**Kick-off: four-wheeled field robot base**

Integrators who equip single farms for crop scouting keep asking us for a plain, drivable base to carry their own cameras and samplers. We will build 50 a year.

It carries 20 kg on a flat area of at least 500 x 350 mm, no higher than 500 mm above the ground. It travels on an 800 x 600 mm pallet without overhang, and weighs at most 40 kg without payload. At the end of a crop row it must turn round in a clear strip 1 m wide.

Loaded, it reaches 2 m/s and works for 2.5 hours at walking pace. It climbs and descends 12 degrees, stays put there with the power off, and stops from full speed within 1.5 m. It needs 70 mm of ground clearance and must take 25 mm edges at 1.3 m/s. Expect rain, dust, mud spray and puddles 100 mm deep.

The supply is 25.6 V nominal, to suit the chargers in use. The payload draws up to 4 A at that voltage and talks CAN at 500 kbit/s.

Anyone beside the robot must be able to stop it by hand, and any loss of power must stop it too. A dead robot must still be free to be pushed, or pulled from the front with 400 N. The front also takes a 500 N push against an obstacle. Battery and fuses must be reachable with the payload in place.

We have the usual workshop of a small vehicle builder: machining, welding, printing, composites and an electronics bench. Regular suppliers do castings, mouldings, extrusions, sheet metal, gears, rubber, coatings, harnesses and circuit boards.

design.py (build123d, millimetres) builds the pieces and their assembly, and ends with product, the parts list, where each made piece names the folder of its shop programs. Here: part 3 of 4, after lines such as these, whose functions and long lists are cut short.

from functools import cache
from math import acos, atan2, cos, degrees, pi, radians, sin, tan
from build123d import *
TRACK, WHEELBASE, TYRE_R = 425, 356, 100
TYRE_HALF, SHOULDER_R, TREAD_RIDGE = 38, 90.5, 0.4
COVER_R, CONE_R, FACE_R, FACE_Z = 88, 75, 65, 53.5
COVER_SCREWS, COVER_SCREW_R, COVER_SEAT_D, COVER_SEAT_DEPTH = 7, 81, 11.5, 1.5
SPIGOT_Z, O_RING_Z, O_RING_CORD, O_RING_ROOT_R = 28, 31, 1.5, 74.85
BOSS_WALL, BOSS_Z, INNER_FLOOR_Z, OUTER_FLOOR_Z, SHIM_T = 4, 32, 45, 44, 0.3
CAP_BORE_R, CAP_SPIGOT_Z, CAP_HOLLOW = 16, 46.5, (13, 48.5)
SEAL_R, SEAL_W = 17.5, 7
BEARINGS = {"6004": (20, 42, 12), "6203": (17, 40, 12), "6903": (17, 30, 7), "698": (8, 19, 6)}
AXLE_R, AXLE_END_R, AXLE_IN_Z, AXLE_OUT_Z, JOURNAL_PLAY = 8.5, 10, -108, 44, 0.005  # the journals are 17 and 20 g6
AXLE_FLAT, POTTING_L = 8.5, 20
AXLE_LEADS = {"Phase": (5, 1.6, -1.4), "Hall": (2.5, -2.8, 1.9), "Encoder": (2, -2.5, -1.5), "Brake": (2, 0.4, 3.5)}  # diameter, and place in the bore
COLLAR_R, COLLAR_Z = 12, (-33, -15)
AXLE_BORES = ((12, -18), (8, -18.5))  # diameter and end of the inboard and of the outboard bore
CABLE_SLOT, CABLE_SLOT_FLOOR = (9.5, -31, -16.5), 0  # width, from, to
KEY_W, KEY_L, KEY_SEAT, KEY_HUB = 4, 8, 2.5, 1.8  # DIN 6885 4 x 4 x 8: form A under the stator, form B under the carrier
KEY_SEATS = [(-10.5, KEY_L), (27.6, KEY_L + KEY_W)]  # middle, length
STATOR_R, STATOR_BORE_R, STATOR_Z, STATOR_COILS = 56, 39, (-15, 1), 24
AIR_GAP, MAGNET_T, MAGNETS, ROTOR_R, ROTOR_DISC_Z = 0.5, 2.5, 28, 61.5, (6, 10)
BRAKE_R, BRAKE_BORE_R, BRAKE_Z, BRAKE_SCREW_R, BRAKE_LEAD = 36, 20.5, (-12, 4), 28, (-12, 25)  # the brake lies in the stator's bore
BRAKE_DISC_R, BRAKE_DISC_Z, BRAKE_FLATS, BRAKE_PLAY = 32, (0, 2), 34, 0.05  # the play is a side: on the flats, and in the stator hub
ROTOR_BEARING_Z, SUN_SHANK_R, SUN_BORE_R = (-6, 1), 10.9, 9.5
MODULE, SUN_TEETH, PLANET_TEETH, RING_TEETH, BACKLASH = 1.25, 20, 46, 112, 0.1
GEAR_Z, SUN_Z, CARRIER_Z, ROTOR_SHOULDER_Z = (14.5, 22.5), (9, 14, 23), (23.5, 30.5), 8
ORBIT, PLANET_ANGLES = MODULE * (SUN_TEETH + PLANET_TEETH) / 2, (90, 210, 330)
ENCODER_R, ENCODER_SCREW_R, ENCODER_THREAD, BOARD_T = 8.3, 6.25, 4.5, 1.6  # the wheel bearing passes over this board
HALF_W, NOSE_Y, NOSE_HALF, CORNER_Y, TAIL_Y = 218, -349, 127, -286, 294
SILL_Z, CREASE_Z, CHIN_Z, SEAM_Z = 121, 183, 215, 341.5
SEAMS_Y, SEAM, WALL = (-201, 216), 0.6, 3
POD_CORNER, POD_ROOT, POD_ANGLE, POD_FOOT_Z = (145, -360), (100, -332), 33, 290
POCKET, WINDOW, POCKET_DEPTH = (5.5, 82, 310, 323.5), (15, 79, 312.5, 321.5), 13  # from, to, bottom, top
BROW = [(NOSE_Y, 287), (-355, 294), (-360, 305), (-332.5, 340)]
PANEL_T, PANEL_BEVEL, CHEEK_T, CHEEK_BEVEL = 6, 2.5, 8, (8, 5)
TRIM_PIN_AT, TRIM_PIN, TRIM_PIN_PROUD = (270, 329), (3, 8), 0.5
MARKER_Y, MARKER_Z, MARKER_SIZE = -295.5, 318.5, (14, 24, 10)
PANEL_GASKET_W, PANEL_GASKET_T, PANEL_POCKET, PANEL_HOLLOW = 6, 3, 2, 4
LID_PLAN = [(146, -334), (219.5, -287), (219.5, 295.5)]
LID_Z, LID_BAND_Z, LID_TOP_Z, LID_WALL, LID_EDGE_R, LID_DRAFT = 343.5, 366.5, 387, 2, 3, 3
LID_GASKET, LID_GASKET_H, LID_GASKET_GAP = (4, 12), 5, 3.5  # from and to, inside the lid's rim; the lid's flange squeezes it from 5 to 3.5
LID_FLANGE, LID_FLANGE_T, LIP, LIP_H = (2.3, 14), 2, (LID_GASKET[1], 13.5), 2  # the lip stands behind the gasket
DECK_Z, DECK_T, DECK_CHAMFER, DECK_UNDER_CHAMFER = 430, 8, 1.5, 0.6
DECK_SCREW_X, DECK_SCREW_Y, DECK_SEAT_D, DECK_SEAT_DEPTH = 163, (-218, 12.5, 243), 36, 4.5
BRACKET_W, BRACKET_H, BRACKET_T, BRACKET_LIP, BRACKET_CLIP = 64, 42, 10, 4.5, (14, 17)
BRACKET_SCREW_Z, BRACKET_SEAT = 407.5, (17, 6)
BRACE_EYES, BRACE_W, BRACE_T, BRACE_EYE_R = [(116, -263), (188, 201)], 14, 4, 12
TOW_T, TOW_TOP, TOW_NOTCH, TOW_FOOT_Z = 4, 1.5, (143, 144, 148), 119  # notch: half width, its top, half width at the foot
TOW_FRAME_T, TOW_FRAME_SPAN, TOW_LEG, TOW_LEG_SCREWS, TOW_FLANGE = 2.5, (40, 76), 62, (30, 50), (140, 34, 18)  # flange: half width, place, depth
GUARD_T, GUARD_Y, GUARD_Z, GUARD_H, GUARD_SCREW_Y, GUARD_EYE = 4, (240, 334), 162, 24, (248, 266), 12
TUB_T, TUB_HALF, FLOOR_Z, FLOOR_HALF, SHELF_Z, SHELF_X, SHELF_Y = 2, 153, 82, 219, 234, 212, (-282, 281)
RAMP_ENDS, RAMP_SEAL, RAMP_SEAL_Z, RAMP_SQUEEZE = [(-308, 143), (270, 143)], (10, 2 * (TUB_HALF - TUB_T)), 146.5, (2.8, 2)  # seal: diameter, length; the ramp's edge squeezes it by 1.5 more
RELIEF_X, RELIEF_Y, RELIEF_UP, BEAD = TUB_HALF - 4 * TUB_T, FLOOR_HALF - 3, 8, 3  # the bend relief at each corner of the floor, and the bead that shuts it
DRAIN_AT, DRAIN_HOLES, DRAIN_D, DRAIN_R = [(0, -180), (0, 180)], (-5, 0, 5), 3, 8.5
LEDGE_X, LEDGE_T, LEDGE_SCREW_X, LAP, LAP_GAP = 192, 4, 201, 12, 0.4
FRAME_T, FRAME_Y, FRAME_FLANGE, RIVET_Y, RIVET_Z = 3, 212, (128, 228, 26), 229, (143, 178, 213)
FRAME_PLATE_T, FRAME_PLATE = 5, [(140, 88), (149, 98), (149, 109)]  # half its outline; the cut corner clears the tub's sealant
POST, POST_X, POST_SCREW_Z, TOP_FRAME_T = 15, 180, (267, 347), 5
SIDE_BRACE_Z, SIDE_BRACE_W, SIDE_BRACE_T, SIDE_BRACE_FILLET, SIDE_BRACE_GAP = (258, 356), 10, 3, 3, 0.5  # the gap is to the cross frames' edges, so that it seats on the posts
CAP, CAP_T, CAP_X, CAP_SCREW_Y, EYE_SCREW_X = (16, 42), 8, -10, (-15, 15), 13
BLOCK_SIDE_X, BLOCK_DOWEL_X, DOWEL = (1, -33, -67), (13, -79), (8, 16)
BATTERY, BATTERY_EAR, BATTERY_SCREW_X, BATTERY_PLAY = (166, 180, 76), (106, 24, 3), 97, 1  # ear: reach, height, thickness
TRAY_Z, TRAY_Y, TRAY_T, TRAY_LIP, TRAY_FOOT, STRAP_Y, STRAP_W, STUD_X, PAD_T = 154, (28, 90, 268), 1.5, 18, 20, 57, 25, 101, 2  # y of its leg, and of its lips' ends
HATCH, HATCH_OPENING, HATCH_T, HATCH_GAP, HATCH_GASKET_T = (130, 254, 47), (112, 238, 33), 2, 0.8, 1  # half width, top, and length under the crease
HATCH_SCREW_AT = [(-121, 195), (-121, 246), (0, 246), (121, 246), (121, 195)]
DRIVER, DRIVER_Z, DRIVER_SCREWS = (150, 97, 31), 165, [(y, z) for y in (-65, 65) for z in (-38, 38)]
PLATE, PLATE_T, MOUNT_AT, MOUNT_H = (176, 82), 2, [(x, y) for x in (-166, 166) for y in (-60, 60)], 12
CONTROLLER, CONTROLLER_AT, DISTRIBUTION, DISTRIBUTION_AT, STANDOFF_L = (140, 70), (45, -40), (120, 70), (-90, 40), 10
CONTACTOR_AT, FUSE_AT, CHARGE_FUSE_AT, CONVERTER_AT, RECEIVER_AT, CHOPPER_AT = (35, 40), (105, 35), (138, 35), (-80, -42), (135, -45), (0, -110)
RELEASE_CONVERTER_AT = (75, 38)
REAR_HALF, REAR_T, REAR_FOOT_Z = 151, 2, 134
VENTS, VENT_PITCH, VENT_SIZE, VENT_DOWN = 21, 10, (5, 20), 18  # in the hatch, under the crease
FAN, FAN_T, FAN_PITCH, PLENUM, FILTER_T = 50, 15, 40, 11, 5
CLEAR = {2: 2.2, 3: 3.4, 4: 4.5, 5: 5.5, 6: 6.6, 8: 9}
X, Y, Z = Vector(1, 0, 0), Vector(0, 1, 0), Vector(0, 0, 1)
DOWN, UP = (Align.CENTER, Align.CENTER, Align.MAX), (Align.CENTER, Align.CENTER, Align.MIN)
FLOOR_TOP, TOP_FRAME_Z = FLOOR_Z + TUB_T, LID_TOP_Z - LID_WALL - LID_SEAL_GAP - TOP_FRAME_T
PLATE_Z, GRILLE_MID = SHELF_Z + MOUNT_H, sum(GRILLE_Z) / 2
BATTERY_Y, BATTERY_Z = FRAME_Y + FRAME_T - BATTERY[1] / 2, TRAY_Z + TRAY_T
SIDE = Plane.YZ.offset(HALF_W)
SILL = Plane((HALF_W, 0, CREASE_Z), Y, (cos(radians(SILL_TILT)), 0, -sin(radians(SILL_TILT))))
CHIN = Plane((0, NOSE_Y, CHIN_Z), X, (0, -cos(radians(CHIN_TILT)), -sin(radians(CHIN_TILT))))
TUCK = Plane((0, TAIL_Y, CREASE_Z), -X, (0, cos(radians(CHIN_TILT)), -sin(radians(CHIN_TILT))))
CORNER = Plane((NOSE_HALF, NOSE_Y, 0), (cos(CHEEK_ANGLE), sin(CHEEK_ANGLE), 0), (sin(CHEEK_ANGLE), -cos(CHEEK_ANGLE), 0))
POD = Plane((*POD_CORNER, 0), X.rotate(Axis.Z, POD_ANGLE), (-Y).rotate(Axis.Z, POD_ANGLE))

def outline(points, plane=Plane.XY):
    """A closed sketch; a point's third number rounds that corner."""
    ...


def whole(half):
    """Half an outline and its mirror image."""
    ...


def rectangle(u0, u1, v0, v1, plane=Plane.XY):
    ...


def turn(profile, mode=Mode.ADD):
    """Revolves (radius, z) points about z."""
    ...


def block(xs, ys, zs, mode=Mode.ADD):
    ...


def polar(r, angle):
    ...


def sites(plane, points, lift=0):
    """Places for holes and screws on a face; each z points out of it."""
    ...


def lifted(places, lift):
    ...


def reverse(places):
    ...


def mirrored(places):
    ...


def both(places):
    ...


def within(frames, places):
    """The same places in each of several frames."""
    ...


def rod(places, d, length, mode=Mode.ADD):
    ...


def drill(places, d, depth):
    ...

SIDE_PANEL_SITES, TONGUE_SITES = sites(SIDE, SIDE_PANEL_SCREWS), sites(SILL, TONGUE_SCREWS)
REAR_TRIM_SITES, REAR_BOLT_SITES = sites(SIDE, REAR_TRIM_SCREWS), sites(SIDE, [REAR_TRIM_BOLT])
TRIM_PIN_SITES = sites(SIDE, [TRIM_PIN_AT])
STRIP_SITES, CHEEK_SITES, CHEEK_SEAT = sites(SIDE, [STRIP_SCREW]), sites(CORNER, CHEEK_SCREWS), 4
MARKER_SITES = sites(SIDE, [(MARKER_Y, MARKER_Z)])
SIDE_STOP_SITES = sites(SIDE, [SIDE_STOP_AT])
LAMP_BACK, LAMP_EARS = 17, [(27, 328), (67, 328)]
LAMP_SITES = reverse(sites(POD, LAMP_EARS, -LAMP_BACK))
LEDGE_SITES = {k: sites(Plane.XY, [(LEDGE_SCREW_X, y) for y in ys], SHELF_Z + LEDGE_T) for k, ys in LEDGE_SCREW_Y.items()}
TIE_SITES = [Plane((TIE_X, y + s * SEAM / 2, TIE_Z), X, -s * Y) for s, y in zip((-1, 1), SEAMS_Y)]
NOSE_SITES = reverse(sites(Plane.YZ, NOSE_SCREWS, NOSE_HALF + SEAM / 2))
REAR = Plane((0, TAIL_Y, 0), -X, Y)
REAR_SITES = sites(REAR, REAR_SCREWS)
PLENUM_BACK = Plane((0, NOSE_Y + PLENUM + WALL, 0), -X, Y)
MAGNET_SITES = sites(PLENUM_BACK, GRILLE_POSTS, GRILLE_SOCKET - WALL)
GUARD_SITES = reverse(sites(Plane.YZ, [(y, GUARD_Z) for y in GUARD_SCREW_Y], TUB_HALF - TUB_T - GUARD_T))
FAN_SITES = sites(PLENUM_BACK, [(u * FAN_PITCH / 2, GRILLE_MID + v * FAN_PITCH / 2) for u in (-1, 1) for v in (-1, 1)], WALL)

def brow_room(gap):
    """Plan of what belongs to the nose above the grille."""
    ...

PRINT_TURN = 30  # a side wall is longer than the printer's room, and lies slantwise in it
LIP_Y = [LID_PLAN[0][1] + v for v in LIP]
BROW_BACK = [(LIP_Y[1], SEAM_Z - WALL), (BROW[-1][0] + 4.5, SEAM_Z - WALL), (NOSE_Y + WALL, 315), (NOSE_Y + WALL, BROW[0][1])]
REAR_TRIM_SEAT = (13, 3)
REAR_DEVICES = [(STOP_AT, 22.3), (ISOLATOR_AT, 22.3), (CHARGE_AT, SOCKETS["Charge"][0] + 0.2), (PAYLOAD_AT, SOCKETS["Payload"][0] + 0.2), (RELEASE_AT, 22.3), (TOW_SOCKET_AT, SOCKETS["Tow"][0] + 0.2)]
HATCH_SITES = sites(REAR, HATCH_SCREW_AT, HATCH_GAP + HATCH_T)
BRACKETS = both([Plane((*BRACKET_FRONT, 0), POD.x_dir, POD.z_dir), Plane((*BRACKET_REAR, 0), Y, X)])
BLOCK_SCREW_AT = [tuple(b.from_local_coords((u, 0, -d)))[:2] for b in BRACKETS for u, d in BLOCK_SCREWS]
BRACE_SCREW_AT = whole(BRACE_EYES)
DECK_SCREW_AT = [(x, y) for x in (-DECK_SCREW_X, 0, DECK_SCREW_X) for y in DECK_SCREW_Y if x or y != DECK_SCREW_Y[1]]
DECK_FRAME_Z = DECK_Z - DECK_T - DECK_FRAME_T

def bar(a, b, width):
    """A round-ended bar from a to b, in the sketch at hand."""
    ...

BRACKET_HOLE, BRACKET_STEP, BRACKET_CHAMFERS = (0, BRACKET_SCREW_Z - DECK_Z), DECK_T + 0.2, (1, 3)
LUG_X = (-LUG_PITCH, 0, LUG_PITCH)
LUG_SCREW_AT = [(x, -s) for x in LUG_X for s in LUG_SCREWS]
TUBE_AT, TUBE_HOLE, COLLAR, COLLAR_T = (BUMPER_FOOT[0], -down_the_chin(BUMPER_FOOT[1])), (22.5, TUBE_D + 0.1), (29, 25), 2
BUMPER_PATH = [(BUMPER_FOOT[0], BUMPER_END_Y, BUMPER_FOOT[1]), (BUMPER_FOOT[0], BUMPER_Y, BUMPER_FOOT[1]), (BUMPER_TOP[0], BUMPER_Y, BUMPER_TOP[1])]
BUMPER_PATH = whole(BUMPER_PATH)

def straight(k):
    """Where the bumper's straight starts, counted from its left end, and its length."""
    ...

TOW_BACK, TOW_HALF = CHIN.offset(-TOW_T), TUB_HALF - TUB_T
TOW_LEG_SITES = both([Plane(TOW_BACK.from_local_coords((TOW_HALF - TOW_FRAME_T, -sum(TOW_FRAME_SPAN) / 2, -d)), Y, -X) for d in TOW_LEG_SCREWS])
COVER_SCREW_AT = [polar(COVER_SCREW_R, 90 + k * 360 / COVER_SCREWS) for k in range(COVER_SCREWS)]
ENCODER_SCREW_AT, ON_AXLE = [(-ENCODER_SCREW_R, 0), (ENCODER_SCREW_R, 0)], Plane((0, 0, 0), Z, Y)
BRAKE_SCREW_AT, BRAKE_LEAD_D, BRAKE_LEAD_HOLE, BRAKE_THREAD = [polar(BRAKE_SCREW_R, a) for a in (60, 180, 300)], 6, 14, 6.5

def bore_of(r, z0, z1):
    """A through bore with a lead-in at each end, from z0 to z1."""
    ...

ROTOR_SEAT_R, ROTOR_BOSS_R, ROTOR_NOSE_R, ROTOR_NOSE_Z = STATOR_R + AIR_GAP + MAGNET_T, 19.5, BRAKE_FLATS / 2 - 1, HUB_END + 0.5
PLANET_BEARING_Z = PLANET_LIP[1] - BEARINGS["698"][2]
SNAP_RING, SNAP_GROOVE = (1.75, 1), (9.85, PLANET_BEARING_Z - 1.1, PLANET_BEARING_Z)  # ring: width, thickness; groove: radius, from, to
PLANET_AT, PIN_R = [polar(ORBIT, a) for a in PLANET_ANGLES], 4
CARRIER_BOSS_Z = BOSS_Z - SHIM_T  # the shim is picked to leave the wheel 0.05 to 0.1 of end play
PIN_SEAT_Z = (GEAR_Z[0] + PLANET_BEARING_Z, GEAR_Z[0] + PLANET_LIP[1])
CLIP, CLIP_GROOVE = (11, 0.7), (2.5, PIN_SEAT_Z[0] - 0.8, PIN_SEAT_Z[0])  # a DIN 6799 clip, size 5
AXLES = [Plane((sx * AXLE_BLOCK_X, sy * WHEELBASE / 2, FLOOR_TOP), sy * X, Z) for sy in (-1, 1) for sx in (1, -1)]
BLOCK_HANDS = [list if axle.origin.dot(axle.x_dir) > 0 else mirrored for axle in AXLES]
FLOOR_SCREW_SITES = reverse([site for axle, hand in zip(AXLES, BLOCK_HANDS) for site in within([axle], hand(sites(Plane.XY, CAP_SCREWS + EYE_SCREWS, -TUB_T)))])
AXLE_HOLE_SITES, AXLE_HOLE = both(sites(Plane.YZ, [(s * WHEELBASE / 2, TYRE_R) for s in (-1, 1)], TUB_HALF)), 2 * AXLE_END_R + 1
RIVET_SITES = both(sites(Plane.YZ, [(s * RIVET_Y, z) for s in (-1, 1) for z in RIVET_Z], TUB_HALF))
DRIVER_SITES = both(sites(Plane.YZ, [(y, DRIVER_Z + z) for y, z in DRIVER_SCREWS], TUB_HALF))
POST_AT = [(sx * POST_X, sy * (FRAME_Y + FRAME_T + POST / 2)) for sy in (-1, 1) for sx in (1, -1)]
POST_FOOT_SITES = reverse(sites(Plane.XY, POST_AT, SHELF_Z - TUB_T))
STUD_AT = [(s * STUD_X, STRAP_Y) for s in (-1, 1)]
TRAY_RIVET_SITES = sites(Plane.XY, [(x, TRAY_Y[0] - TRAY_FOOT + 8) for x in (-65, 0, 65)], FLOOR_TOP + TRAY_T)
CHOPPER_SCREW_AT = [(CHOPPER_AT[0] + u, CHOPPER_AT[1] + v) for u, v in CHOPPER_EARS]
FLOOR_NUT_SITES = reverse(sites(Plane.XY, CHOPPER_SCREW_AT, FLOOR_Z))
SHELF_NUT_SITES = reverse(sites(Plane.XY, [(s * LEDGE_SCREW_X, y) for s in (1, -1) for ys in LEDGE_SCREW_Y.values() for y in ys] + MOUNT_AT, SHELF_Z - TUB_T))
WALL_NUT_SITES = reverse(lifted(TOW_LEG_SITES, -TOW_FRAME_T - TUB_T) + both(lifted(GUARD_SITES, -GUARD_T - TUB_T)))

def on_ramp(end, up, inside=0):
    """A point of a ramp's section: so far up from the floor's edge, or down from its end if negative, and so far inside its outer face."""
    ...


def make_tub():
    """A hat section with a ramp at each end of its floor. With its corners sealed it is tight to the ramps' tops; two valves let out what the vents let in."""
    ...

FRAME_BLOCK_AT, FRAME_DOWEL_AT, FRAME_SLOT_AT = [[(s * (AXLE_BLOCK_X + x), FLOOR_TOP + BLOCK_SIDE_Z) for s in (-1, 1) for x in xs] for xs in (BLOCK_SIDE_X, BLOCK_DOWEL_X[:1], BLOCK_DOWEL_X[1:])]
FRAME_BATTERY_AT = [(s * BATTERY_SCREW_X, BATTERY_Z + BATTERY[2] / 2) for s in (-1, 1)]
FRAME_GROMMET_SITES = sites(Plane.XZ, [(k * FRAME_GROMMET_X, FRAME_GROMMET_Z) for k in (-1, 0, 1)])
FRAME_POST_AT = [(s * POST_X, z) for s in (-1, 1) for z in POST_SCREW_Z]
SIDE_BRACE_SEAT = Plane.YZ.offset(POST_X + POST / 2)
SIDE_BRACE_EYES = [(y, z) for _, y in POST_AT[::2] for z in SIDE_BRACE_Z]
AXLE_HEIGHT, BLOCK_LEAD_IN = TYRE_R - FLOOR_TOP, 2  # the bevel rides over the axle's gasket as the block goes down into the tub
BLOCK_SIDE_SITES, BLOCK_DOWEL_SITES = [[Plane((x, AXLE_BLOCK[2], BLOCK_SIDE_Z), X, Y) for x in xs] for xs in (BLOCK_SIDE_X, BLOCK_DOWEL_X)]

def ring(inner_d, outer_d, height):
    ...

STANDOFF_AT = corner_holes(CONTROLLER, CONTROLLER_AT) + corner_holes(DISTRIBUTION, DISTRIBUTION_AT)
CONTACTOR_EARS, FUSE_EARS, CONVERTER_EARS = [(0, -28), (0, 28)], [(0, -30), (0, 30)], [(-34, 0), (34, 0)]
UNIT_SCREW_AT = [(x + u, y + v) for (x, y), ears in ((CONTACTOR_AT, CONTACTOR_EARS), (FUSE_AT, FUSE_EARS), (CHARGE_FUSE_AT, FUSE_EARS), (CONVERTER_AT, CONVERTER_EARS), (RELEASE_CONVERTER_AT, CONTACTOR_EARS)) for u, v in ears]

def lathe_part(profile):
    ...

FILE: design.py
def bearing_ring(name, outer):
    d, big, width = BEARINGS[name]
    parting = (d + 0.32 * (big - d)) / 2
    if outer:
        return lathe_part([(parting + 0.15, 0), (big / 2 - 0.3, 0), (big / 2, 0.3), (big / 2, width - 0.3), (big / 2 - 0.3, width), (parting + 0.15, width)])
    return lathe_part([(parting, 0), (parting, width), *bore_of(d / 2, width, 0)])

def o_ring():
    with BuildPart() as piece:
        Torus(O_RING_ROOT_R + O_RING_CORD / 2, O_RING_CORD / 2)
    return piece.part


def lip_seal():
    r = AXLE_END_R
    return lathe_part([(SEAL_R, 0), (SEAL_R, SEAL_W), (r + 1.5, SEAL_W), (r - 0.15, 2.5), (r + 0.5, 1), (r + 2, 1), (r + 2.6, SEAL_W - 1.5), (SEAL_R - 1.5, SEAL_W - 1.5), (SEAL_R - 1.5, 0)])


def key(form):
    with BuildPart() as piece:
        with BuildSketch():
            SlotOverall(KEY_L, KEY_W) if form == "A" else Rectangle(KEY_L, KEY_W)
        extrude(amount=KEY_W)
    return piece.part


def e_clip():
    with BuildPart() as piece:
        add(ring(2 * CLIP_GROOVE[0], *CLIP))
        extrude(outline([(0, 0), (7, 3.9), (7, -3.9)]), CLIP[1], mode=Mode.SUBTRACT)
    return piece.part


def snap_ring():
    r, (width, thick) = SNAP_GROOVE[0], SNAP_RING
    with BuildPart() as piece:
        add(ring(2 * (r - width), 2 * r, thick))
        block((0, r), (-2, 2), (0, thick), Mode.SUBTRACT)
    return piece.part


def potting():
    """Resin fills the axle's inboard mouth round the four leads: it holds them, and shuts the motor off from the tub."""
    with BuildPart() as piece:
        Cylinder(AXLE_BORES[0][0] / 2 - 0.02, POTTING_L, align=UP)
        for d, u, v in AXLE_LEADS.values():
            drill(sites(Plane.XY, [(u, v)], POTTING_L), d, POTTING_L)
    return piece.part


GROMMET_WALL, GROMMET_L = 0.6, 6


def grommet(length, width):
    """Lines a hole or slot; its flange lies on z = 0."""
    with BuildPart() as piece:
        for grow, z0, z1, mode in ((0, -GROMMET_L, 0, Mode.ADD), (2, 0, 1, Mode.ADD), (-2 * GROMMET_WALL, -GROMMET_L, 1, Mode.SUBTRACT)):
            with BuildSketch(Plane.XY.offset(z0)):
                SlotOverall(length + grow, width + grow) if length > width else Circle((width + grow) / 2)
            extrude(amount=z1 - z0, mode=mode)
    return piece.part


STATOR_PLUG_R = STATOR_BORE_R + 1


def stator():
    """Laminated core with its coils, and the block on which its leads end."""
    length = STATOR_Z[1] - STATOR_Z[0]
    with BuildPart() as piece:
        with Locations((0, 0, sum(STATOR_Z) / 2)):
            Cylinder(STATOR_R, length)
            Cylinder(STATOR_R - 2, length, mode=Mode.SUBTRACT)
            with PolarLocations(STATOR_R - 1, STATOR_COILS, 180 / STATOR_COILS):
                Box(4, 2, length, mode=Mode.SUBTRACT)
            Cylinder(STATOR_BORE_R + 4, length)
            with PolarLocations(STATOR_R - 7.5, STATOR_COILS):
                Box(13, 5, length)
                Box(9, 10, length + 8)
            Cylinder(STATOR_BORE_R, length, mode=Mode.SUBTRACT)
        block((-6, 6), (STATOR_PLUG_R, STATOR_PLUG_R + 10), (STATOR_Z[0] - 12, STATOR_Z[0] - 2))
    return piece.part


def magnet_ring():
    """Steel ring with its magnets; its skirt goes on the rotor hub."""
    z0, z1 = STATOR_Z[0] - 0.5, STATOR_Z[1] + 0.5
    with BuildPart() as piece:
        turn([(ROTOR_R, z0), (ROTOR_R, ROTOR_DISC_Z[1]), (ROTOR_SEAT_R, ROTOR_DISC_Z[1]), (ROTOR_SEAT_R, z1), (STATOR_R + AIR_GAP, z1), (STATOR_R + AIR_GAP, z0)])
        with Locations((0, 0, (z0 + z1) / 2)), PolarLocations(ROTOR_SEAT_R - 2.2, MAGNETS):
            Box(4, 2, z1 - z0, mode=Mode.SUBTRACT)
    return piece.part


def brake_body():
    """Magnet, springs, armature and cover plate, with the stub from which the lead leaves."""
    slot = (BRAKE_DISC_Z[0] - 0.05, BRAKE_DISC_Z[1] + 0.05)
    with BuildPart() as piece:
        turn([(BRAKE_BORE_R, BRAKE_Z[0]), (BRAKE_R - 0.5, BRAKE_Z[0]), (BRAKE_R, BRAKE_Z[0] + 0.5), (BRAKE_R, BRAKE_Z[1]), (BRAKE_BORE_R, BRAKE_Z[1])])
        revolve(rectangle(BRAKE_BORE_R, BRAKE_DISC_R + 0.5, *slot, Plane.XZ), Axis.Z, mode=Mode.SUBTRACT)
        rod(sites(Plane.XY, [BRAKE_LEAD], BRAKE_Z[0]), BRAKE_LEAD_D, 4)
        drill(reverse(sites(Plane.XY, BRAKE_SCREW_AT, BRAKE_Z[0])), 3, BRAKE_THREAD)
    return piece.part


def brake_disc():
    """The friction disc slides on the four flats of the rotor hub."""
    with BuildSketch() as bore:
        Circle(ROTOR_BOSS_R + 0.1)
        Rectangle(BRAKE_FLATS + 2 * BRAKE_PLAY, BRAKE_FLATS + 2 * BRAKE_PLAY, mode=Mode.INTERSECT)
    with BuildPart() as piece:
        with BuildSketch(Plane.XY.offset(BRAKE_DISC_Z[0])):
            Circle(BRAKE_DISC_R)
            add(bore.sketch, mode=Mode.SUBTRACT)
        extrude(amount=BRAKE_DISC_Z[1] - BRAKE_DISC_Z[0])
        chamfer(piece.faces().sort_by(Axis.Z)[-1].inner_wires()[0].edges(), 0.4)
    return piece.part


def case(length, width, height, r=3):
    with BuildSketch() as plan:
        RectangleRounded(length, width, r)
    extrude(plan.sketch, height)


BATTERY_SOCKET, BATTERY_PLUG, PLUG_GRIP, PLUG_TIGHT = Plane((0, BATTERY[1] / 2, 58), -X, Y), (34, 14), 10, 0.04
BATTERY_LEADS, BATTERY_PLUG_L, HANDLE = {"plus": 9, "minus": -9}, 26, (110, 36, 10, 14)  # handle: width, reach, bar, height


def keyed(width, height, plane=Plane.XY, tight=0):
    """Section of a plug that fits one way round."""
    width, height = width + tight, height + tight
    return outline(whole([(width / 2, -height / 2), (width / 2, height / 6), (width / 2 - height / 3, height / 2)]), plane)


def battery():
    """Its rear face has two ears, a handle, and a socket with sunk contacts."""
    (reach, high, thick), (width, out, bar_t, z), rear = BATTERY_EAR, HANDLE, BATTERY[1] / 2
    with BuildPart() as piece:
        case(*BATTERY, 6)
        chamfer(piece.edges().group_by(Axis.Z)[-1], 2)
        block((-reach, reach), (rear, rear + thick), (BATTERY[2] / 2 - high / 2, BATTERY[2] / 2 + high / 2))
        for half, end, mode in ((width / 2, out, Mode.ADD), (width / 2 - bar_t, out - bar_t, Mode.SUBTRACT)):
            extrude(outline(whole([(half, rear), (half, rear + end, end - 22)]), Plane.XY.offset(z - bar_t / 2)), bar_t, mode=mode)
        extrude(keyed(*BATTERY_PLUG, BATTERY_SOCKET), -PLUG_GRIP, mode=Mode.SUBTRACT)
        drill([Plane((s * BATTERY_SCREW_X, rear + thick, BATTERY[2] / 2), X, Y) for s in (-1, 1)], CLEAR[6], thick)
    return piece.part


def battery_plug():
    """Its two leads leave upward."""
    with BuildPart() as piece:
        extrude(keyed(*BATTERY_PLUG, tight=PLUG_TIGHT), -PLUG_GRIP)
        case(BATTERY_PLUG[0] + 2, BATTERY_PLUG[1], 4, 1)
        extrude(rectangle(-BATTERY_PLUG[0] / 2 - 1, BATTERY_PLUG[0] / 2 + 1, -BATTERY_PLUG[1] / 2, BATTERY_PLUG[1], Plane.XY.offset(4)), BATTERY_PLUG_L - 4)
    return piece.part


DRIVER_PLUGS, DRIVER_PLUG_L, DRIVER_PLUG_Z = {"Phase": -20, "Hall": 5, "Encoder": 20}, 8, 16
DRIVER_FACE_PLUGS = {"power": (0, 32), "bus": (0, 14)}
# A wheel's plugs are slim enough to go ahead of its axle through tub, gasket and block, one after the other.
WHEEL_PLUGS, WHEEL_PLUG_L = {"Phase": (13.5, 5.5), "Hall": (11, 4.5), "Encoder": (8, 4.5)}, 16


def driver_socket(name, end):
    """The floor of a socket at one end of a driver."""
    return Plane((end * DRIVER[0] / 2, DRIVER_PLUGS[name], DRIVER_PLUG_Z), end * Y, end * X)


def wheel_plug(name):
    with BuildPart() as piece:
        extrude(keyed(*WHEEL_PLUGS[name], tight=PLUG_TIGHT), WHEEL_PLUG_L)
    return piece.part


def driver():
    length, width, height = DRIVER
    with BuildPart() as piece:
        case(*DRIVER)
        with Locations((0, 0, height)), GridLocations(9, 0, 15, 1), Locations((0, -22)):
            Box(5, 44, 5, align=DOWN, mode=Mode.SUBTRACT)
        for name, y in DRIVER_PLUGS.items():
            with Locations((0, y, DRIVER_PLUG_Z)):
                Box(length + 2 * DRIVER_PLUG_L, WHEEL_PLUGS[name][0] + 4, 10)
            for end in (-1, 1):
                extrude(keyed(*WHEEL_PLUGS[name], driver_socket(name, end)), DRIVER_PLUG_L, mode=Mode.SUBTRACT)
        with Locations(*[(*p, height) for p in DRIVER_FACE_PLUGS.values()]):
            Box(16, 9, DRIVER_PLUG_L, align=UP)
        drill(reverse(sites(Plane.XY, DRIVER_SCREWS)), 4, 8)
    return piece.part


EAR_T = 3
CONTACTOR_POSTS, CONTACTOR_H = {"in": (10, 4), "out": (-10, 4), "coil": (0, -11)}, 56
FUSE_POSTS, FUSE_H = {"in": (0, 15), "out": (0, -15)}, 30
CONVERTER_PLUGS, CONVERTER_H = {"in": (-18, 12), "out": (18, 12)}, 26
RELEASE_PLUGS, RELEASE_H = {"in": (0, 13), "out": (0, -13)}, 22
RECEIVER_PLUG, RECEIVER_H = (0, 12), 18
CHOPPER_PLUG, CHOPPER_H = (-35, 0), 30


def flanged_unit(size, r, ears, posts, post_d, top):
    """A case on a flange with two screw holes, and terminals on its top."""
    with BuildPart() as piece:
        with BuildSketch():
            bar(*ears, 14)
        extrude(amount=EAR_T)
        case(*size, r)
        rod(sites(Plane.XY, posts.values(), top), post_d, top - size[2])
        drill(sites(Plane.XY, ears, EAR_T), CLEAR[4], EAR_T)
    return piece.part


def fuse_holder():
    return flanged_unit((24, 48, 22), 4, FUSE_EARS, FUSE_POSTS, 10, FUSE_H)


def receiver():
    with BuildPart() as piece:
        case(26, 42, 12)
        with Locations((*RECEIVER_PLUG, 12)):
            Box(10, 6, RECEIVER_H - 12, align=UP)
        rod(sites(Plane.XY, [(0, -14)], 70), 5, 58)
    return piece.part


def drain_valve():
    """An umbrella under the floor: water from inside lifts it off two holes, and a puddle presses it shut."""
    stem = DRAIN_D / 2 + 0.04
    return lathe_part([(0, -2.5), (DRAIN_R - 3, -2, 6), (DRAIN_R, -0.5), (DRAIN_R, 0), (stem, 0), (stem, TUB_T), (stem + 0.5, TUB_T), (1, TUB_T + 3), (0, TUB_T + 3)])


def tub_sealant(end):
    """Shuts the bend relief at one left corner of the floor, and the slit from there up the ramp's edge."""
    y, top, past = RELIEF_Y if end[0] > 0 else -RELIEF_Y, TUB_T + BEAD, RELIEF_UP + BEAD
    patch = [(y, FLOOR_Z), on_ramp(end, 0), on_ramp(end, past), on_ramp(end, past, top), (y, FLOOR_Z + 4 * TUB_T)]
    run = [on_ramp(end, past), on_ramp(end, -1), on_ramp(end, -1, top), on_ramp(end, past, top)]
    with BuildPart() as piece:
        extrude(outline(patch, Plane.YZ.offset(RELIEF_X)), TUB_HALF - RELIEF_X, dir=X)
        extrude(outline(run, Plane.YZ.offset(TUB_HALF - TUB_T)), BEAD, dir=-X)
        extrude(outline([(0, FLOOR_Z), (TUB_HALF, FLOOR_Z, 2 * TUB_T), (TUB_HALF, SHELF_Z), (0, SHELF_Z)], Plane.XZ), -NOSE_Y, both=True, mode=Mode.INTERSECT)
        add(make_tub(), mode=Mode.SUBTRACT)
    return piece.part


def seam_sealant():
    """Fills the seam between a side wall and a corner along ledge, wall and lid's seat. It stops 1 under the face, so that the seam shows."""
    out, back, seat, ledge = HALF_W - 1, HALF_W - WALL - 1, LID_PLAN[1][0] - LIP[1], SHELF_Z + LEDGE_T
    section = [(LEDGE_X, SHELF_Z), (out, SHELF_Z), (out, SEAM_Z), (seat, SEAM_Z), (seat, SEAM_Z - WALL), (back, SEAM_Z - WALL), (back, ledge), (LEDGE_X, ledge)]
    with BuildPart() as piece:
        extrude(outline(section, Plane.XZ), SEAM / 2, both=True)
    return piece.part


def nose_sealant():
    """Fills the seams round the nose: across the top of the tow plate, up both sides, and along the pods."""
    half, foot, brow, (near, far) = NOSE_HALF + SEAM / 2, CHIN_Z + 1, BROW[0][1], (NOSE_Y + 1, NOSE_Y + WALL)
    plate = [tuple(CHIN.from_local_coords((0, -TOW_TOP, -d)))[1:] for d in (1, TOW_T)]
    with BuildPart() as pods:
        extrude(outline([(near, brow), (near, 318), (BROW[-1][0] + 1, SEAM_Z - 2), (BROW[-1][0] + 1, SEAM_Z), (LIP_Y[1], SEAM_Z), *BROW_BACK], Plane.YZ), half, both=True)
        extrude(brow_room(-SEAM / 2), 70, mode=Mode.INTERSECT)
        block((-half, half), (near, far), (brow, POD_FOOT_Z))
        extrude(brow_room(SEAM / 2), 70, mode=Mode.SUBTRACT)
    with BuildPart() as piece:
        extrude(outline([*plate, (far, foot), (near, foot)], Plane.YZ), half, both=True)
        for s in (-1, 1):
            block(sorted((s * half, s * (half - SEAM))), (near, far), (foot, brow))
        add(pods.part)
    return piece.part


def rubber_mount():
    return lathe_part([(0, -6), (2, -6), (2, 0), (7.5, 0), (7.5, 2), (6.5, MOUNT_H / 2, 6), (7.5, MOUNT_H - 2), (7.5, MOUNT_H), (2, MOUNT_H), (2, MOUNT_H - 5), (0, MOUNT_H - 5)])


def fan():
    with BuildPart() as piece:
        case(FAN, FAN, FAN_T, 4)
        drill([Plane.XY.offset(FAN_T)], FAN - 3, FAN_T)
        rod([Plane.XY.offset(FAN_T)], 22, FAN_T - 1)
        with Locations((0, 0, FAN_T)), PolarLocations(0, 2, 45, 180):
            Box(FAN + 4, 2.5, 2, align=DOWN)
        with Locations((0, 0, 7)), PolarLocations(16, 7):
            Box(12, 11, 1, rotation=(40, 0, 0))
        drill(sites(Plane.XY, [(u * FAN_PITCH / 2, v * FAN_PITCH / 2) for u in (-1, 1) for v in (-1, 1)], FAN_T), CLEAR[3], FAN_T)
    return piece.part


LAMP_CENTRE, LAMP_T = ((WINDOW[0] + WINDOW[1]) / 2, (WINDOW[2] + WINDOW[3]) / 2), 2


def headlamp():
    """Its lens stands in the pod's window, on -z."""
    width, height = WINDOW[1] - WINDOW[0], WINDOW[3] - WINDOW[2]
    with BuildPart() as piece:
        block((-width / 2 - 1.5, width / 2 + 1.5), (-height / 2 - 3, height / 2 + 11), (0, LAMP_T))
        block((0.3 - width / 2, width / 2 - 0.3), (0.3 - height / 2, height / 2 - 0.3), (POCKET_DEPTH + 0.5 - LAMP_BACK, 0))
        block((-14, 14), (-5, 5), (LAMP_T, 10))
        drill(sites(Plane.XY, [(u - LAMP_CENTRE[0], z - LAMP_CENTRE[1]) for u, z in LAMP_EARS], LAMP_T), CLEAR[3], LAMP_T)
    return piece.part


MARKER_STEM = 8


def marker_lamp():
    with BuildPart() as piece:
        Box(*MARKER_SIZE, align=UP)
        chamfer(piece.edges().group_by(Axis.Z)[-1], 3)
        rod([Plane.XY], 8, MARKER_STEM)
    return piece.part


STOP_L, ISOLATOR_L, ISOLATOR_POST_X, SOCKET_L, RELEASE_L = 46, 48, 11, 22, 42
KNOB_Z, KNOB_H, SPINDLE, SPINDLE_L, SPINDLE_THREAD = 12, 14, 6, 8, 6


def stop_button():
    return lathe_part([(0, -STOP_L), (10.5, -STOP_L), (10.5, -14), (11, -14), (11, 0), (15, 0), (15, 8), (10, 8), (10, 16), (20, 16), (20, 27, 7), (0, 29)])


def release_switch():
    with BuildPart() as piece:
        turn([(0, -RELEASE_L), (10.5, -RELEASE_L), (10.5, -14), (11, -14), (11, 0), (14.5, 0), (14.5, 6, 2), (8, 6), (8, 11, 1), (0, 11)])
        block((-1, 1), (-4, 4), (3, 11), Mode.SUBTRACT)
    return piece.part


def isolator():
    """Its body and two M8 studs lie behind the panel, and its neck passes through."""
    with BuildPart() as piece:
        turn([(0, 12 - ISOLATOR_L), (22, 12 - ISOLATOR_L, 3), (22, -REAR_T), (11, -REAR_T), (11, 10), (0, 10)])
        block((-SPINDLE / 2, SPINDLE / 2), (-SPINDLE / 2, SPINDLE / 2), (10, KNOB_Z + SPINDLE_L))
        drill([Plane.XY.offset(KNOB_Z + SPINDLE_L)], 3, SPINDLE_THREAD)
        rod(sites(Plane.XY, [(s * ISOLATOR_POST_X, 0) for s in (-1, 1)], 12 - ISOLATOR_L), 8, 12)
    return piece.part


def isolator_knob():
    with BuildPart() as piece:
        Cylinder(10, 10, align=UP)
        case(7, 34, KNOB_H)
        Box(SPINDLE + 0.1, SPINDLE + 0.1, SPINDLE_L, align=UP, mode=Mode.SUBTRACT)
        drill([Plane.XY.offset(KNOB_H)], CLEAR[3], KNOB_H)
    return piece.part


def socket(d, poles):
    """Its live contacts are sleeves, sunk in the insulator."""
    r = d / 2
    with BuildPart() as piece:
        turn([(0, -SOCKET_L), (r - 1, -SOCKET_L), (r - 1, -12), (r, -12), (r, 0), (r + 2.5, 0), (r + 2.5, 2), (r, 2), (r, 9), (r - 1.2, 9), (r - 1.2, 2), (r - 2.5, 2), (r - 2.5, 8), (0, 8)])
        drill(sites(Plane.XY, [polar(0.4 * r, 90 + (k + 0.5) * 360 / poles) for k in range(poles)], 8), 1.8, 6)
        block((-1, 1), (r - 3, r - 1), (2, 8))
    return piece.part


def socket_cap(d):
    r = d / 2
    return lathe_part([(0, 9), (r - 0.2, 9), (r - 0.2, 3), (r + 1.5, 3), (r + 1.5, 11, 1), (0, 11)])


# ---------------------------------------------------------------- where each copy goes, in the order of assembly

AT, JOINS, BODIES, ORDER = {}, [], {"frame": []}, []


def copy(name, place, body="frame"):
    AT.setdefault(name, []).append(place.location)
    BODIES.setdefault(body, []).append(named := f"{name}-{len(AT[name])}")
    return named


def last(name):
    return f"{name}-{len(AT[name])}"


def step(copies, way, travel):
    return {"put": copies, "from": [round(v, 5) for v in way], "travel": travel}


def put(name, places, travel=25, way=None, on=None, how="press", body="frame"):
    """Steps that bring copies to their places, each along its own z unless a way is given."""
    ways = {}
    for place in places:
        ways.setdefault(tuple(round(v, 5) for v in (place.z_dir if way is None else way)), []).append(copy(name, place, body))
        if on:
            JOINS.append([last(name), on, how])
    return [step(copies, w, travel) for w, copies in ways.items()]


def pour(name, places, on):
    """Resin or sealant that is run in wet, and cures where it lies."""
    JOINS.extend([copy(name, place), on, "glue"] for place in places)
    return [{"put": [named], "in_place": "poured"} for named, _, _ in JOINS[-len(places) :]]


def first(name, place, body="frame"):
    return [{"put": [copy(name, place, body)]}]


def bearing(name, place, way, body, seat=None, shaft=None):
    """The outer ring turns with its body, and the inner ring stands still; each is pressed on the seat or shaft that is named for it."""
    rings = [copy(f"{name} outer ring", place, body), copy(f"{name} inner ring", place)]
    JOINS.extend([ring, on, "press"] for ring, on in zip(rings, (seat, shaft)) if on)
    return [step(rings, way, 30)]


def group(name, steps, way=None, travel=0):
    """Builds a group aside, and brings it in."""
    return [{"group": name, "steps": steps}, step([f"@{name}"], way, travel)]


def spun(plane, angle):
    return Plane(plane.location * Rot(Z=angle))


WHEELS = {f"{end} {side}": Plane((sx * TRACK / 2, sy * WHEELBASE / 2, TYRE_R), sx * Y, sx * X) for end, sy in (("front", -1), ("rear", 1)) for side, sx in (("left", 1), ("right", -1))}
PLANETS, SUN_PHASE = {}, 180 / SUN_TEETH  # a gap of the sun faces the first planet


def wheel(name, hub):
    """The steps that build one motor wheel on the bench."""
    out, rotor, back = hub.z_dir, f"{name} rotor", Plane(hub.location * Rot(Y=180))
    keys = [Plane(hub.from_local_coords((0, AXLE_R - KEY_SEAT, z)), out, Z) for z, _ in KEY_SEATS]
    steps = first("Axle", hub) + put("Stator key", keys[:1], on=last("Axle"))
    steps += put("Slot grommet", [Plane(hub.from_local_coords((0, COLLAR_R, sum(CABLE_SLOT[1:]) / 2)), out, Z)], 10, on=last("Axle"))
    steps += group(f"{name} stator", first("Stator hub", hub) + put("Stator", [hub], 40, on=last("Stator hub")), out, 80)

    # The brake goes on the rotor's flats in plain view, ahead of the magnets. With the rotor it then enters the round cup of the stator hub,
    # led by its cable, and is turned until its threads show from behind.
    parts = first("Rotor hub", hub, rotor)
    for z in ROTOR_BEARING_Z[::-1]:
        parts += bearing("Rotor bearing", hub.offset(z), -out, rotor, last("Rotor hub"))
    parts += put("Sleeve", [hub]) + put("Sun gear", [spun(hub, PLANET_ANGLES[0] + SUN_PHASE)], on=last("Rotor hub"), body=rotor)
    parts += [step([copy("Brake body", hub), copy("Brake disc", hub, rotor)], -out, 20)]
    parts += put("Magnet ring", [hub], 30, -out, on=last("Rotor hub"), body=rotor)
    steps += group(rotor, parts, out, 70) + put("Brake screw", reverse(sites(hub, BRAKE_SCREW_AT, COLLAR_Z[1]))) + put("Carrier key", keys[1:], on=last("Axle"))

    parts = first("Carrier", hub)
    for k, (angle, pin) in enumerate(zip(PLANET_ANGLES, sites(hub, PLANET_AT)), 1):
        planet, seat = f"{name} planet {k}", spun(pin.offset(GEAR_Z[0]), angle - angle % (360 / RING_TEETH) * RING_TEETH / PLANET_TEETH)
        core = first("Planet pin", pin) + bearing("Planet bearing", seat.offset(PLANET_BEARING_Z), -out, planet, shaft=last("Planet pin"))
        core += put("Planet clip", [spun(pin.offset(PIN_SEAT_Z[0] - CLIP[1]), angle + 180)], 12, spun(pin, angle).x_dir, on=last("Planet pin"), how="snap")
        gear = first("Planet gear", seat, planet) + group(f"{planet} pin", core, -out, 25)
        gear += put("Planet ring", [seat.offset(PLANET_BEARING_Z - SNAP_RING[1])], 10, -out, on=last("Planet gear"), how="snap", body=planet)
        parts += group(planet, gear, -out, 20)
        JOINS.extend([[last("Planet bearing outer ring"), last("Planet gear"), "press"], [last("Planet pin"), last("Carrier"), "press"]])
        PLANETS[planet] = (name, last("Planet gear"), pin)
    steps += group(f"{name} carrier", parts, out, 40) + put("Shim", [hub.offset(CARRIER_BOSS_Z)], 20)

    parts = first("Inner cover", back, name) + put("Shaft seal", [back.offset(FACE_Z - 0.5 - SEAL_W)], on=last("Inner cover"), body=name)
    parts += bearing("Inner wheel bearing", hub.offset(-INNER_FLOOR_Z), out, name, last("Inner cover")) + put("O-ring", [hub.offset(-O_RING_Z)], 10, body=name)
    steps += group(f"{name} inner cover", parts, -out, 90)

    parts = first("Rim", hub, name) + put("Ring gear", [hub.offset(GEAR_Z[0])], on=last("Rim"), body=name) + put("Tyre", [hub], 80, on=last("Rim"), how="glue", body=name)  # the tyre is bonded with two-part polyurethane, on a primed rim
    steps += group(f"{name} rim", parts, out, 90) + put("Cover screw", sites(back, COVER_SCREW_AT, TYRE_HALF - COVER_SEAT_DEPTH), body=name)

    steps += put("Encoder board", [hub.offset(AXLE_OUT_Z)]) + put("Encoder screw", sites(hub, ENCODER_SCREW_AT, AXLE_OUT_Z + BOARD_T))
    parts = first("Outer cover", hub, name) + bearing("Wheel bearing", hub.offset(BOSS_Z), -out, name, last("Outer cover")) + put("O-ring", [hub.offset(O_RING_Z)], 12, -out, body=name)
    steps += group(f"{name} outer cover", parts, out, 30) + put("Cover screw", sites(hub, COVER_SCREW_AT, TYRE_HALF - COVER_SEAT_DEPTH), body=name)

    parts = first("Hub cap", hub, name) + put("Sensor magnet", [hub.offset(CAP_HOLLOW[1])], 10, -out, on=last("Hub cap"), how="glue", body=name)
    JOINS.append([last("Hub cap"), last("Outer cover"), "press"])
    return steps + group(f"{name} cap", parts, out, 15) + pour("Axle potting", [hub.offset(AXLE_IN_Z)], last("Axle"))


def shell(name, inserts, angle=0):
    """A printed shell with its heat-set inserts, by thread size."""
    steps = first(name, spun(Plane.XY, angle))
    for d, places in inserts.items():
        steps += put(f"Insert M{d}", places, 8, on=last(name))
    return steps


def chassis():
    steps = first("Tub", Plane.XY) + put("Clinch nut M4", SHELF_NUT_SITES + FLOOR_NUT_SITES, 8, on="Tub-1") + put("Clinch nut M6", WALL_NUT_SITES, 8, on="Tub-1")
    for name in handed("Front tub sealant", "Rear tub sealant"):
        steps += pour(name, [Plane.XY], "Tub-1")
    steps += put("Drain valve", sites(Plane.XY, DRAIN_AT, FLOOR_Z), 10, -Z, on="Tub-1", how="snap")
    steps += put("Axle gasket", reverse(lifted(AXLE_HOLE_SITES, -TUB_T)), 15, on="Tub-1", how="glue")
    for k, s in enumerate((-1, 1)):
        frame = Plane((0, s * FRAME_Y, 0), s * X, Z)
        parts = first("Cross frame", frame)
        parts += put("Frame plate", [frame], 15, s * Y, on=last("Cross frame"), how="glue")  # two-part methacrylate; the dowels' holes are reamed through both
        if s > 0:
            parts += put("Clinch nut M6", within([frame], sites(Plane.XZ, FRAME_BATTERY_AT)), 8, on=last("Cross frame"))
        for axle, hand in zip(AXLES[2 * k : 2 * k + 2], BLOCK_HANDS[2 * k :]):
            name = "Axle block" if hand is list else "Axle block mirrored"
            doweled = first(name, axle) + put("Dowel", within([axle], hand(lifted(BLOCK_DOWEL_SITES, FRAME_T + FRAME_PLATE_T - DOWEL[1]))), 15, on=last(name))
            parts += group(f"{name} {k + 1}".lower(), doweled, -s * Y, 20)
        parts += put("Frame screw", within([frame], reverse(sites(Plane.XZ, FRAME_BLOCK_AT, -FRAME_T - FRAME_PLATE_T))))
        parts += put("Post", [Plane((*p, SHELF_Z), s * X, Z) for p in POST_AT[2 * k : 2 * k + 2]], 20, s * Y)
        parts += put("Post screw", within([frame], sites(Plane.XZ, FRAME_POST_AT)))
        if s < 0:
            parts += put("Grommet", within([frame], FRAME_GROMMET_SITES), 10, on=last("Cross frame"))
        steps += group(f"cross frame {k + 1}", parts, Z, 160)
    for face, squeeze in zip((TOW_BACK, TUCK.offset(-REAR_T)), RAMP_SQUEEZE):
        line = face.offset(squeeze - RAMP_SEAL[0] / 2)
        middle = line.origin + line.y_dir * (RAMP_SEAL_Z - line.origin.Z) / line.y_dir.Z
        steps += put("Ramp seal", [Plane(middle - X * RAMP_SEAL[1] / 2, Y, X)], 15, line.y_dir, on="Tub-1", how="glue")
    steps += put("Tail guard", [Plane((x, 0, GUARD_Z), Y, X) for x in (TOW_HALF - GUARD_T, -TOW_HALF)], 100, Y) + put("Guard screw", both(GUARD_SITES))
    steps += put("Floor screw", FLOOR_SCREW_SITES) + put("Rivet", RIVET_SITES, 12) + put("Post screw", POST_FOOT_SITES)
    return steps + put("Side brace", both([SIDE_BRACE_SEAT])) + put("Post screw", both(sites(SIDE_BRACE_SEAT, SIDE_BRACE_EYES, SIDE_BRACE_T)))

def bumper():
    """Straights and elbows are TIG welded to a hoop, and this into the tow plate; lugs and tow frame are screwed on after the coat."""
    hoop, joint = first("Bumper stub", straight(0)[0]), "Bumper stub-1"
    for k, (bend, run) in enumerate((("Lower elbow", "Bumper leg"), ("Upper elbow", "Bumper rail"), ("Upper elbow", "Bumper leg"), ("Lower elbow", "Bumper stub"))):
        (before, length), (after, _) = straight(k), straight(k + 1)
        aside = after.z_dir - before.z_dir * after.z_dir.dot(before.z_dir)
        hoop += put(bend, [Plane(before.offset(length).origin, aside, before.z_dir)], 10, on=joint, how="weld") + put(run, [after], 10, on=last(bend), how="weld")
        joint = last(run)
    JOINS.extend([f"Bumper stub-{k}", "Tow plate-1", "weld"] for k in (1, 2))
    collars = both(sites(CHIN, [(TUBE_AT[0], TUBE_AT[1] + 0.5)]))
    parts = first("Tow plate", CHIN) + put("Bumper collar", collars, 10, on="Tow plate-1", how="weld") + group("hoop", hoop, -Y, 30)
    for k, end in enumerate((BUMPER_PATH[0], BUMPER_PATH[-1]), 1):
        parts += put("Tube plug", [Plane(end, X, Y)], 15, on=f"Bumper stub-{k}")
    parts += put("Tow frame", [Plane(TOW_BACK.origin, X, CHIN.y_dir)], 20, -CHIN.z_dir)
    parts += put("Tow lug", [Plane(CHIN.from_local_coords((x, 0, 0)), -CHIN.y_dir, -X) for x in LUG_X], 30, CHIN.z_dir)
    parts += put("Lug screw", reverse(sites(CHIN, LUG_SCREW_AT, -TOW_T - TOW_FRAME_T)))
    return group("bumper", parts, -Y, 80) + put("Tow screw", TOW_LEG_SITES)


DRIVERS = {"left": Plane((TUB_HALF - TUB_T, 0, DRIVER_Z), -Y, -X), "right": Plane((TUB_T - TUB_HALF, 0, DRIVER_Z), Y, X)}


def drivers():
    steps = put("Motor driver", DRIVERS.values(), 30) + put("Driver screw", DRIVER_SITES)
    floor = Plane.XY.offset(FLOOR_TOP)
    return steps + put("Brake chopper", sites(floor, [CHOPPER_AT])) + put("Unit screw", sites(floor, CHOPPER_SCREW_AT, EAR_T))


def battery_bay():
    place = Plane.XY.shift_origin((0, STRAP_Y, 0)).offset(BATTERY_Z)
    parts = first("Battery tray", Plane.XY.offset(TRAY_Z)) + put("Battery stud", sites(Plane.XY, STUD_AT, TRAY_Z), 15, -Z, on="Battery tray-1")
    strap = first("Battery strap", place) + put("Battery pad", [place.offset(BATTERY[2] - 1)], 90, -Z, on="Battery strap-1", how="glue")
    parts += group("strap", strap, Z, 20) + put("Battery nut", sites(Plane.XY, STUD_AT, BATTERY_Z + TRAY_T))
    return [{"group": "tray", "steps": parts}, {"put": ["@tray"], "path": [[0, -70, 0], [0, 0, 300]]}] + put("Tray rivet", TRAY_RIVET_SITES, 12)


BATTERY_PLACE = Plane((0, BATTERY_Y, BATTERY_Z), X, Z)
BATTERY_PLUG_PLACE = within([BATTERY_PLACE], [BATTERY_SOCKET])[0]


def battery_pack():
    steps = put("Battery", [BATTERY_PLACE], 280, Y) + put("Battery screw", [Plane((x, FRAME_Y + FRAME_T + BATTERY_EAR[2], z), X, Y) for x, z in FRAME_BATTERY_AT])
    steps += put("Battery plug", [BATTERY_PLUG_PLACE], 20, on="Battery-1")
    hatch = first("Battery hatch", Plane.XY) + put("Hatch gasket", [Plane.XY], 15, -Y, on="Battery hatch-1", how="glue")
    hatch += put("Outlet filter", reverse(sites(TUCK, [(0, -VENT_DOWN)], HATCH_GAP)), 15, on="Battery hatch-1", how="glue")
    return steps + group("hatch", hatch, Y, 30) + put("Hatch screw", HATCH_SITES)


HANDS = {"left": (1, list), "right": (-1, mirrored)}
HEADLAMPS = {side: hand([Plane(POD.from_local_coords((*LAMP_CENTRE, -LAMP_BACK)), -POD.x_dir, -POD.z_dir)])[0] for side, (_, hand) in HANDS.items()}
FAN_PLACE = sites(PLENUM_BACK, [(0, GRILLE_MID)], WALL)[0]


def shells():
    steps = []
    for side, (s, hand) in HANDS.items():
        parts = shell(f"Front corner {side}", {3: hand(CHEEK_SITES + LAMP_SITES), 4: hand(NOSE_SITES + TIE_SITES[:1]), 5: hand(STRIP_SITES)})
        parts += put("Headlamp", [HEADLAMPS[side]], 30) + put("Lamp screw", hand(lifted(LAMP_SITES, LAMP_T)))
        parts += put("Marker lamp", hand(MARKER_SITES), 12, on=f"Front corner {side}-1", how="glue")  # bedded in polyurethane sealant, on primed nylon
        parts += put("Stop button", hand(SIDE_STOP_SITES), 50) + put("Switch nut", hand(reverse(lifted(SIDE_STOP_SITES, -WALL))), 50)
        corners = group(f"front corner {side}", parts, -Y, 30)
        land = [p for p in lifted(REAR_SITES, -REAR_T) if p.origin.X > 0]
        corners += group(f"rear corner {side}", shell(f"Rear corner {side}", {4: hand(REAR_TRIM_SITES + land + TIE_SITES[1:]), 5: hand(REAR_BOLT_SITES)}), Y, 30)
        parts = shell(f"Side wall {side}", {4: hand(SIDE_PANEL_SITES + TONGUE_SITES)}, -s * PRINT_TURN) + corners
        for tie in put("Shell screw", hand(lifted(TIE_SITES, SEAM + LEDGE_T))):  # tied on the bench, where no side brace is in the key's way
            parts.append({"put": tie["put"], "path": [[15 * v for v in tie["from"]], [-8 * s, 0, 0], [0, 0, 80]]})
        steps += group(f"flank {side}", parts, s * X, 130) + put("Shell screw", hand([p for ps in LEDGE_SITES.values() for p in ps]), 12)
        steps += pour("Seam sealant", [Plane((0, y, 0), s * X, Z) for y in SEAMS_Y], f"Side wall {side}-1")

    parts = shell("Nose", {3: FAN_SITES}) + put("Grille magnet", MAGNET_SITES, 20, -Y, on="Nose-1", how="glue")  # all magnets are set in two-part epoxy
    steps += group("nose", parts, -Y, 60)
    for s in put("Shell screw", both(lifted(NOSE_SITES, SEAM + WALL))):
        steps.append({"put": s["put"], "path": [[35 * v for v in s["from"]], [0, 50, 0], [0, 0, 170]]})
    steps += pour("Nose sealant", [Plane.XY], "Nose-1") + put("Fan", [FAN_PLACE], 30) + put("Fan screw", lifted(FAN_SITES, FAN_T))
    parts = first("Grille", Plane.XY) + put("Grille magnet", reverse(MAGNET_SITES), 8, Y, on="Grille-1", how="glue") + put("Air filter", [Plane((0, NOSE_Y + FILTER_T, GRILLE_MID), X, -Y)], 20, Y)
    JOINS.extend([f"Grille magnet-{k}", f"Grille magnet-{k + len(MAGNET_SITES)}", "magnet"] for k in range(1, len(MAGNET_SITES) + 1))
    steps += group("grille", parts, -Y, 20)

    for side, (s, hand) in HANDS.items():
        steps += put(f"Cheek {side}", [Plane.XY], 20, hand([CORNER])[0].z_dir) + put("Cheek screw", hand(lifted(CHEEK_SITES, CHEEK_SEAT)))
        steps += put(f"Strip {side}", [Plane.XY], 20, s * X) + put("Strip screw", hand(lifted(STRIP_SITES, PANEL_T)))
        door = first(f"Side panel {side}", hand([SIDE])[0]) + put("Panel gasket", hand([SIDE.offset(PANEL_POCKET - PANEL_GASKET_T)]), 10, -s * X, on=f"Side panel {side}-1", how="glue")
        steps += group(f"side panel {side}", door, s * X, 25) + put(f"Tongue {side}", hand([SILL])) + put(f"Rear trim {side}", hand([SIDE]))
        steps += put("Panel screw", hand(lifted(SIDE_PANEL_SITES + TONGUE_SITES + REAR_TRIM_SITES, PANEL_T)))
        steps += put("Trim bolt", hand(lifted(REAR_BOLT_SITES, PANEL_T - REAR_TRIM_SEAT[1])))
        steps += put("Trim pin", hand(lifted(TRIM_PIN_SITES, PANEL_T + TRIM_PIN_PROUD - TRIM_PIN[1])), 12, on=f"Rear trim {side}-1", how="glue")
    return steps


def wheels():
    steps = [s for name, hub in WHEELS.items() for s in group(name, wheel(name, hub), hub.z_dir, 130)]
    caps = [within([axle], hand(sites(Plane.XY, [(CAP_X, 0)], AXLE_HEIGHT + AXLE_FLAT)))[0] for axle, hand in zip(AXLES, BLOCK_HANDS)]
    steps += put("Axle cap", caps, 20) + put("Cap screw", within(caps, sites(Plane.XY, [(0, y) for y in CAP_SCREW_Y], CAP_T)))
    for k, place in enumerate(DRIVERS.values(), 1):
        for name in WHEEL_PLUGS:
            steps += put(f"{name} plug", within([place], [driver_socket(name, end) for end in (-1, 1)]), 15, on=f"Motor driver-{k}")
    return steps


ON_PLATE, ON_STANDOFFS = Plane.XY.offset(PLATE_Z + PLATE_T), Plane.XY.offset(PLATE_Z + STANDOFF_L)
REAR_PLACES = {name: sites(REAR, [(-x, z)])[0] for name, ((x, z), _) in zip(("Stop button", "Isolator", "Charge socket", "Payload socket", "Release switch", "Tow socket"), REAR_DEVICES)}


def electrics():
    plate = "Electronics plate-1"
    parts = first("Electronics plate", Plane.XY.offset(PLATE_Z)) + put("Standoff", sites(Plane.XY, STANDOFF_AT, PLATE_Z), 15, -Z, on=plate)
    parts += put("Clinch nut M4", reverse(sites(Plane.XY, UNIT_SCREW_AT, PLATE_Z)), 8, on=plate)
    parts += put("Controller board", sites(ON_STANDOFFS, [CONTROLLER_AT])) + put("Distribution board", sites(ON_STANDOFFS, [DISTRIBUTION_AT]))
    parts += put("Board screw", sites(ON_STANDOFFS, STANDOFF_AT, BOARD_T))
    for name, at in (("Contactor", CONTACTOR_AT), ("Main fuse", FUSE_AT), ("Charge fuse", CHARGE_FUSE_AT), ("Converter", CONVERTER_AT), ("Release converter", RELEASE_CONVERTER_AT)):
        parts += put(name, sites(ON_PLATE, [at]))
    parts += put("Unit screw", sites(ON_PLATE, UNIT_SCREW_AT, EAR_T)) + put("Receiver", sites(ON_PLATE, [RECEIVER_AT]), on=plate, how="glue")
    steps = put("Rubber mount", sites(Plane.XY, MOUNT_AT, SHELF_Z)) + group("electronics", parts, Z, 150) + put("Mount screw", sites(ON_PLATE, MOUNT_AT))

    parts = first("Rear panel", Plane.XY) + put("Clinch nut M4", reverse(sites(REAR, HATCH_SCREW_AT, -REAR_T)), 8, on="Rear panel-1")
    nuts = {"Stop button": "Switch nut", "Charge socket": "Charge nut", "Payload socket": "Socket nut", "Release switch": "Switch nut", "Tow socket": "Socket nut"}
    for name, place in REAR_PLACES.items():
        if name in nuts:
            parts += put(name, [place], 50) + put(nuts[name], reverse([place.offset(-REAR_T)]), 50)
        else:
            parts += put(name, [place], 30, -Y) + put("Switch nut", [place]) + put("Isolator knob", [place.offset(KNOB_Z)], 12) + put("Knob screw", [place.offset(KNOB_Z + KNOB_H)])
    for cap, name in (("Charge cap", "Charge socket"), ("Socket cap", "Payload socket"), ("Socket cap", "Tow socket")):
        parts += put(cap, [REAR_PLACES[name]], 10, on=last(name))
    return steps + group("rear panel", parts, Y, 60) + put("Rear screw", REAR_SITES)


def deck():
    parts = first("Top frame", Plane.XY.offset(TOP_FRAME_Z)) + put("Clinch nut M6", reverse(sites(Plane.XY, BLOCK_SCREW_AT + BRACE_SCREW_AT, TOP_FRAME_Z)), 8, on="Top frame-1")
    steps = group("top frame", parts, Z, 30) + put("Top screw", sites(Plane.XY, POST_AT, TOP_FRAME_Z + TOP_FRAME_T))
    spacers = sites(Plane.XY, BLOCK_SCREW_AT + BRACE_SCREW_AT, TOP_FRAME_Z + TOP_FRAME_T)
    steps += put("Lid spacer", spacers, 10) + put("Lid seal", spacers, 10)
    lid = first("Lid", Plane.XY) + put("Lid flange", [Plane.XY.offset(SEAM_Z + LID_GASKET_GAP)], 10, -Z, on="Lid-1", how="glue")
    steps += put("Lid gasket", [Plane.XY], 60, on="Side wall left-1", how="glue") + group("lid", lid, Z, 60)
    steps += put("Cross brace", [Plane.XY.offset(LID_TOP_Z)]) + put("Brace screw", sites(Plane.XY, BRACE_SCREW_AT, LID_TOP_Z + BRACE_T))
    steps += put("Corner block", [Plane(b.from_local_coords((0, LID_TOP_Z, -BRACKET_T)), b.x_dir, Z) for b in BRACKETS])
    steps += put("Deck frame", [Plane.XY.offset(DECK_FRAME_Z)]) + put("Block bolt", sites(Plane.XY, BLOCK_SCREW_AT, DECK_Z - DECK_T), 55)
    brackets = [sites(b, [(0, DECK_Z)])[0] for b in BRACKETS]
    steps += put("Corner bracket", brackets) + put("Bracket screw", within(brackets, sites(Plane.XY, [BRACKET_HOLE], -BRACKET_SEAT[1])))
    return steps + put("Deck", [Plane.XY.offset(DECK_Z - DECK_T)]) + put("Deck screw", sites(Plane.XY, DECK_SCREW_AT, DECK_Z - DECK_SEAT_DEPTH))
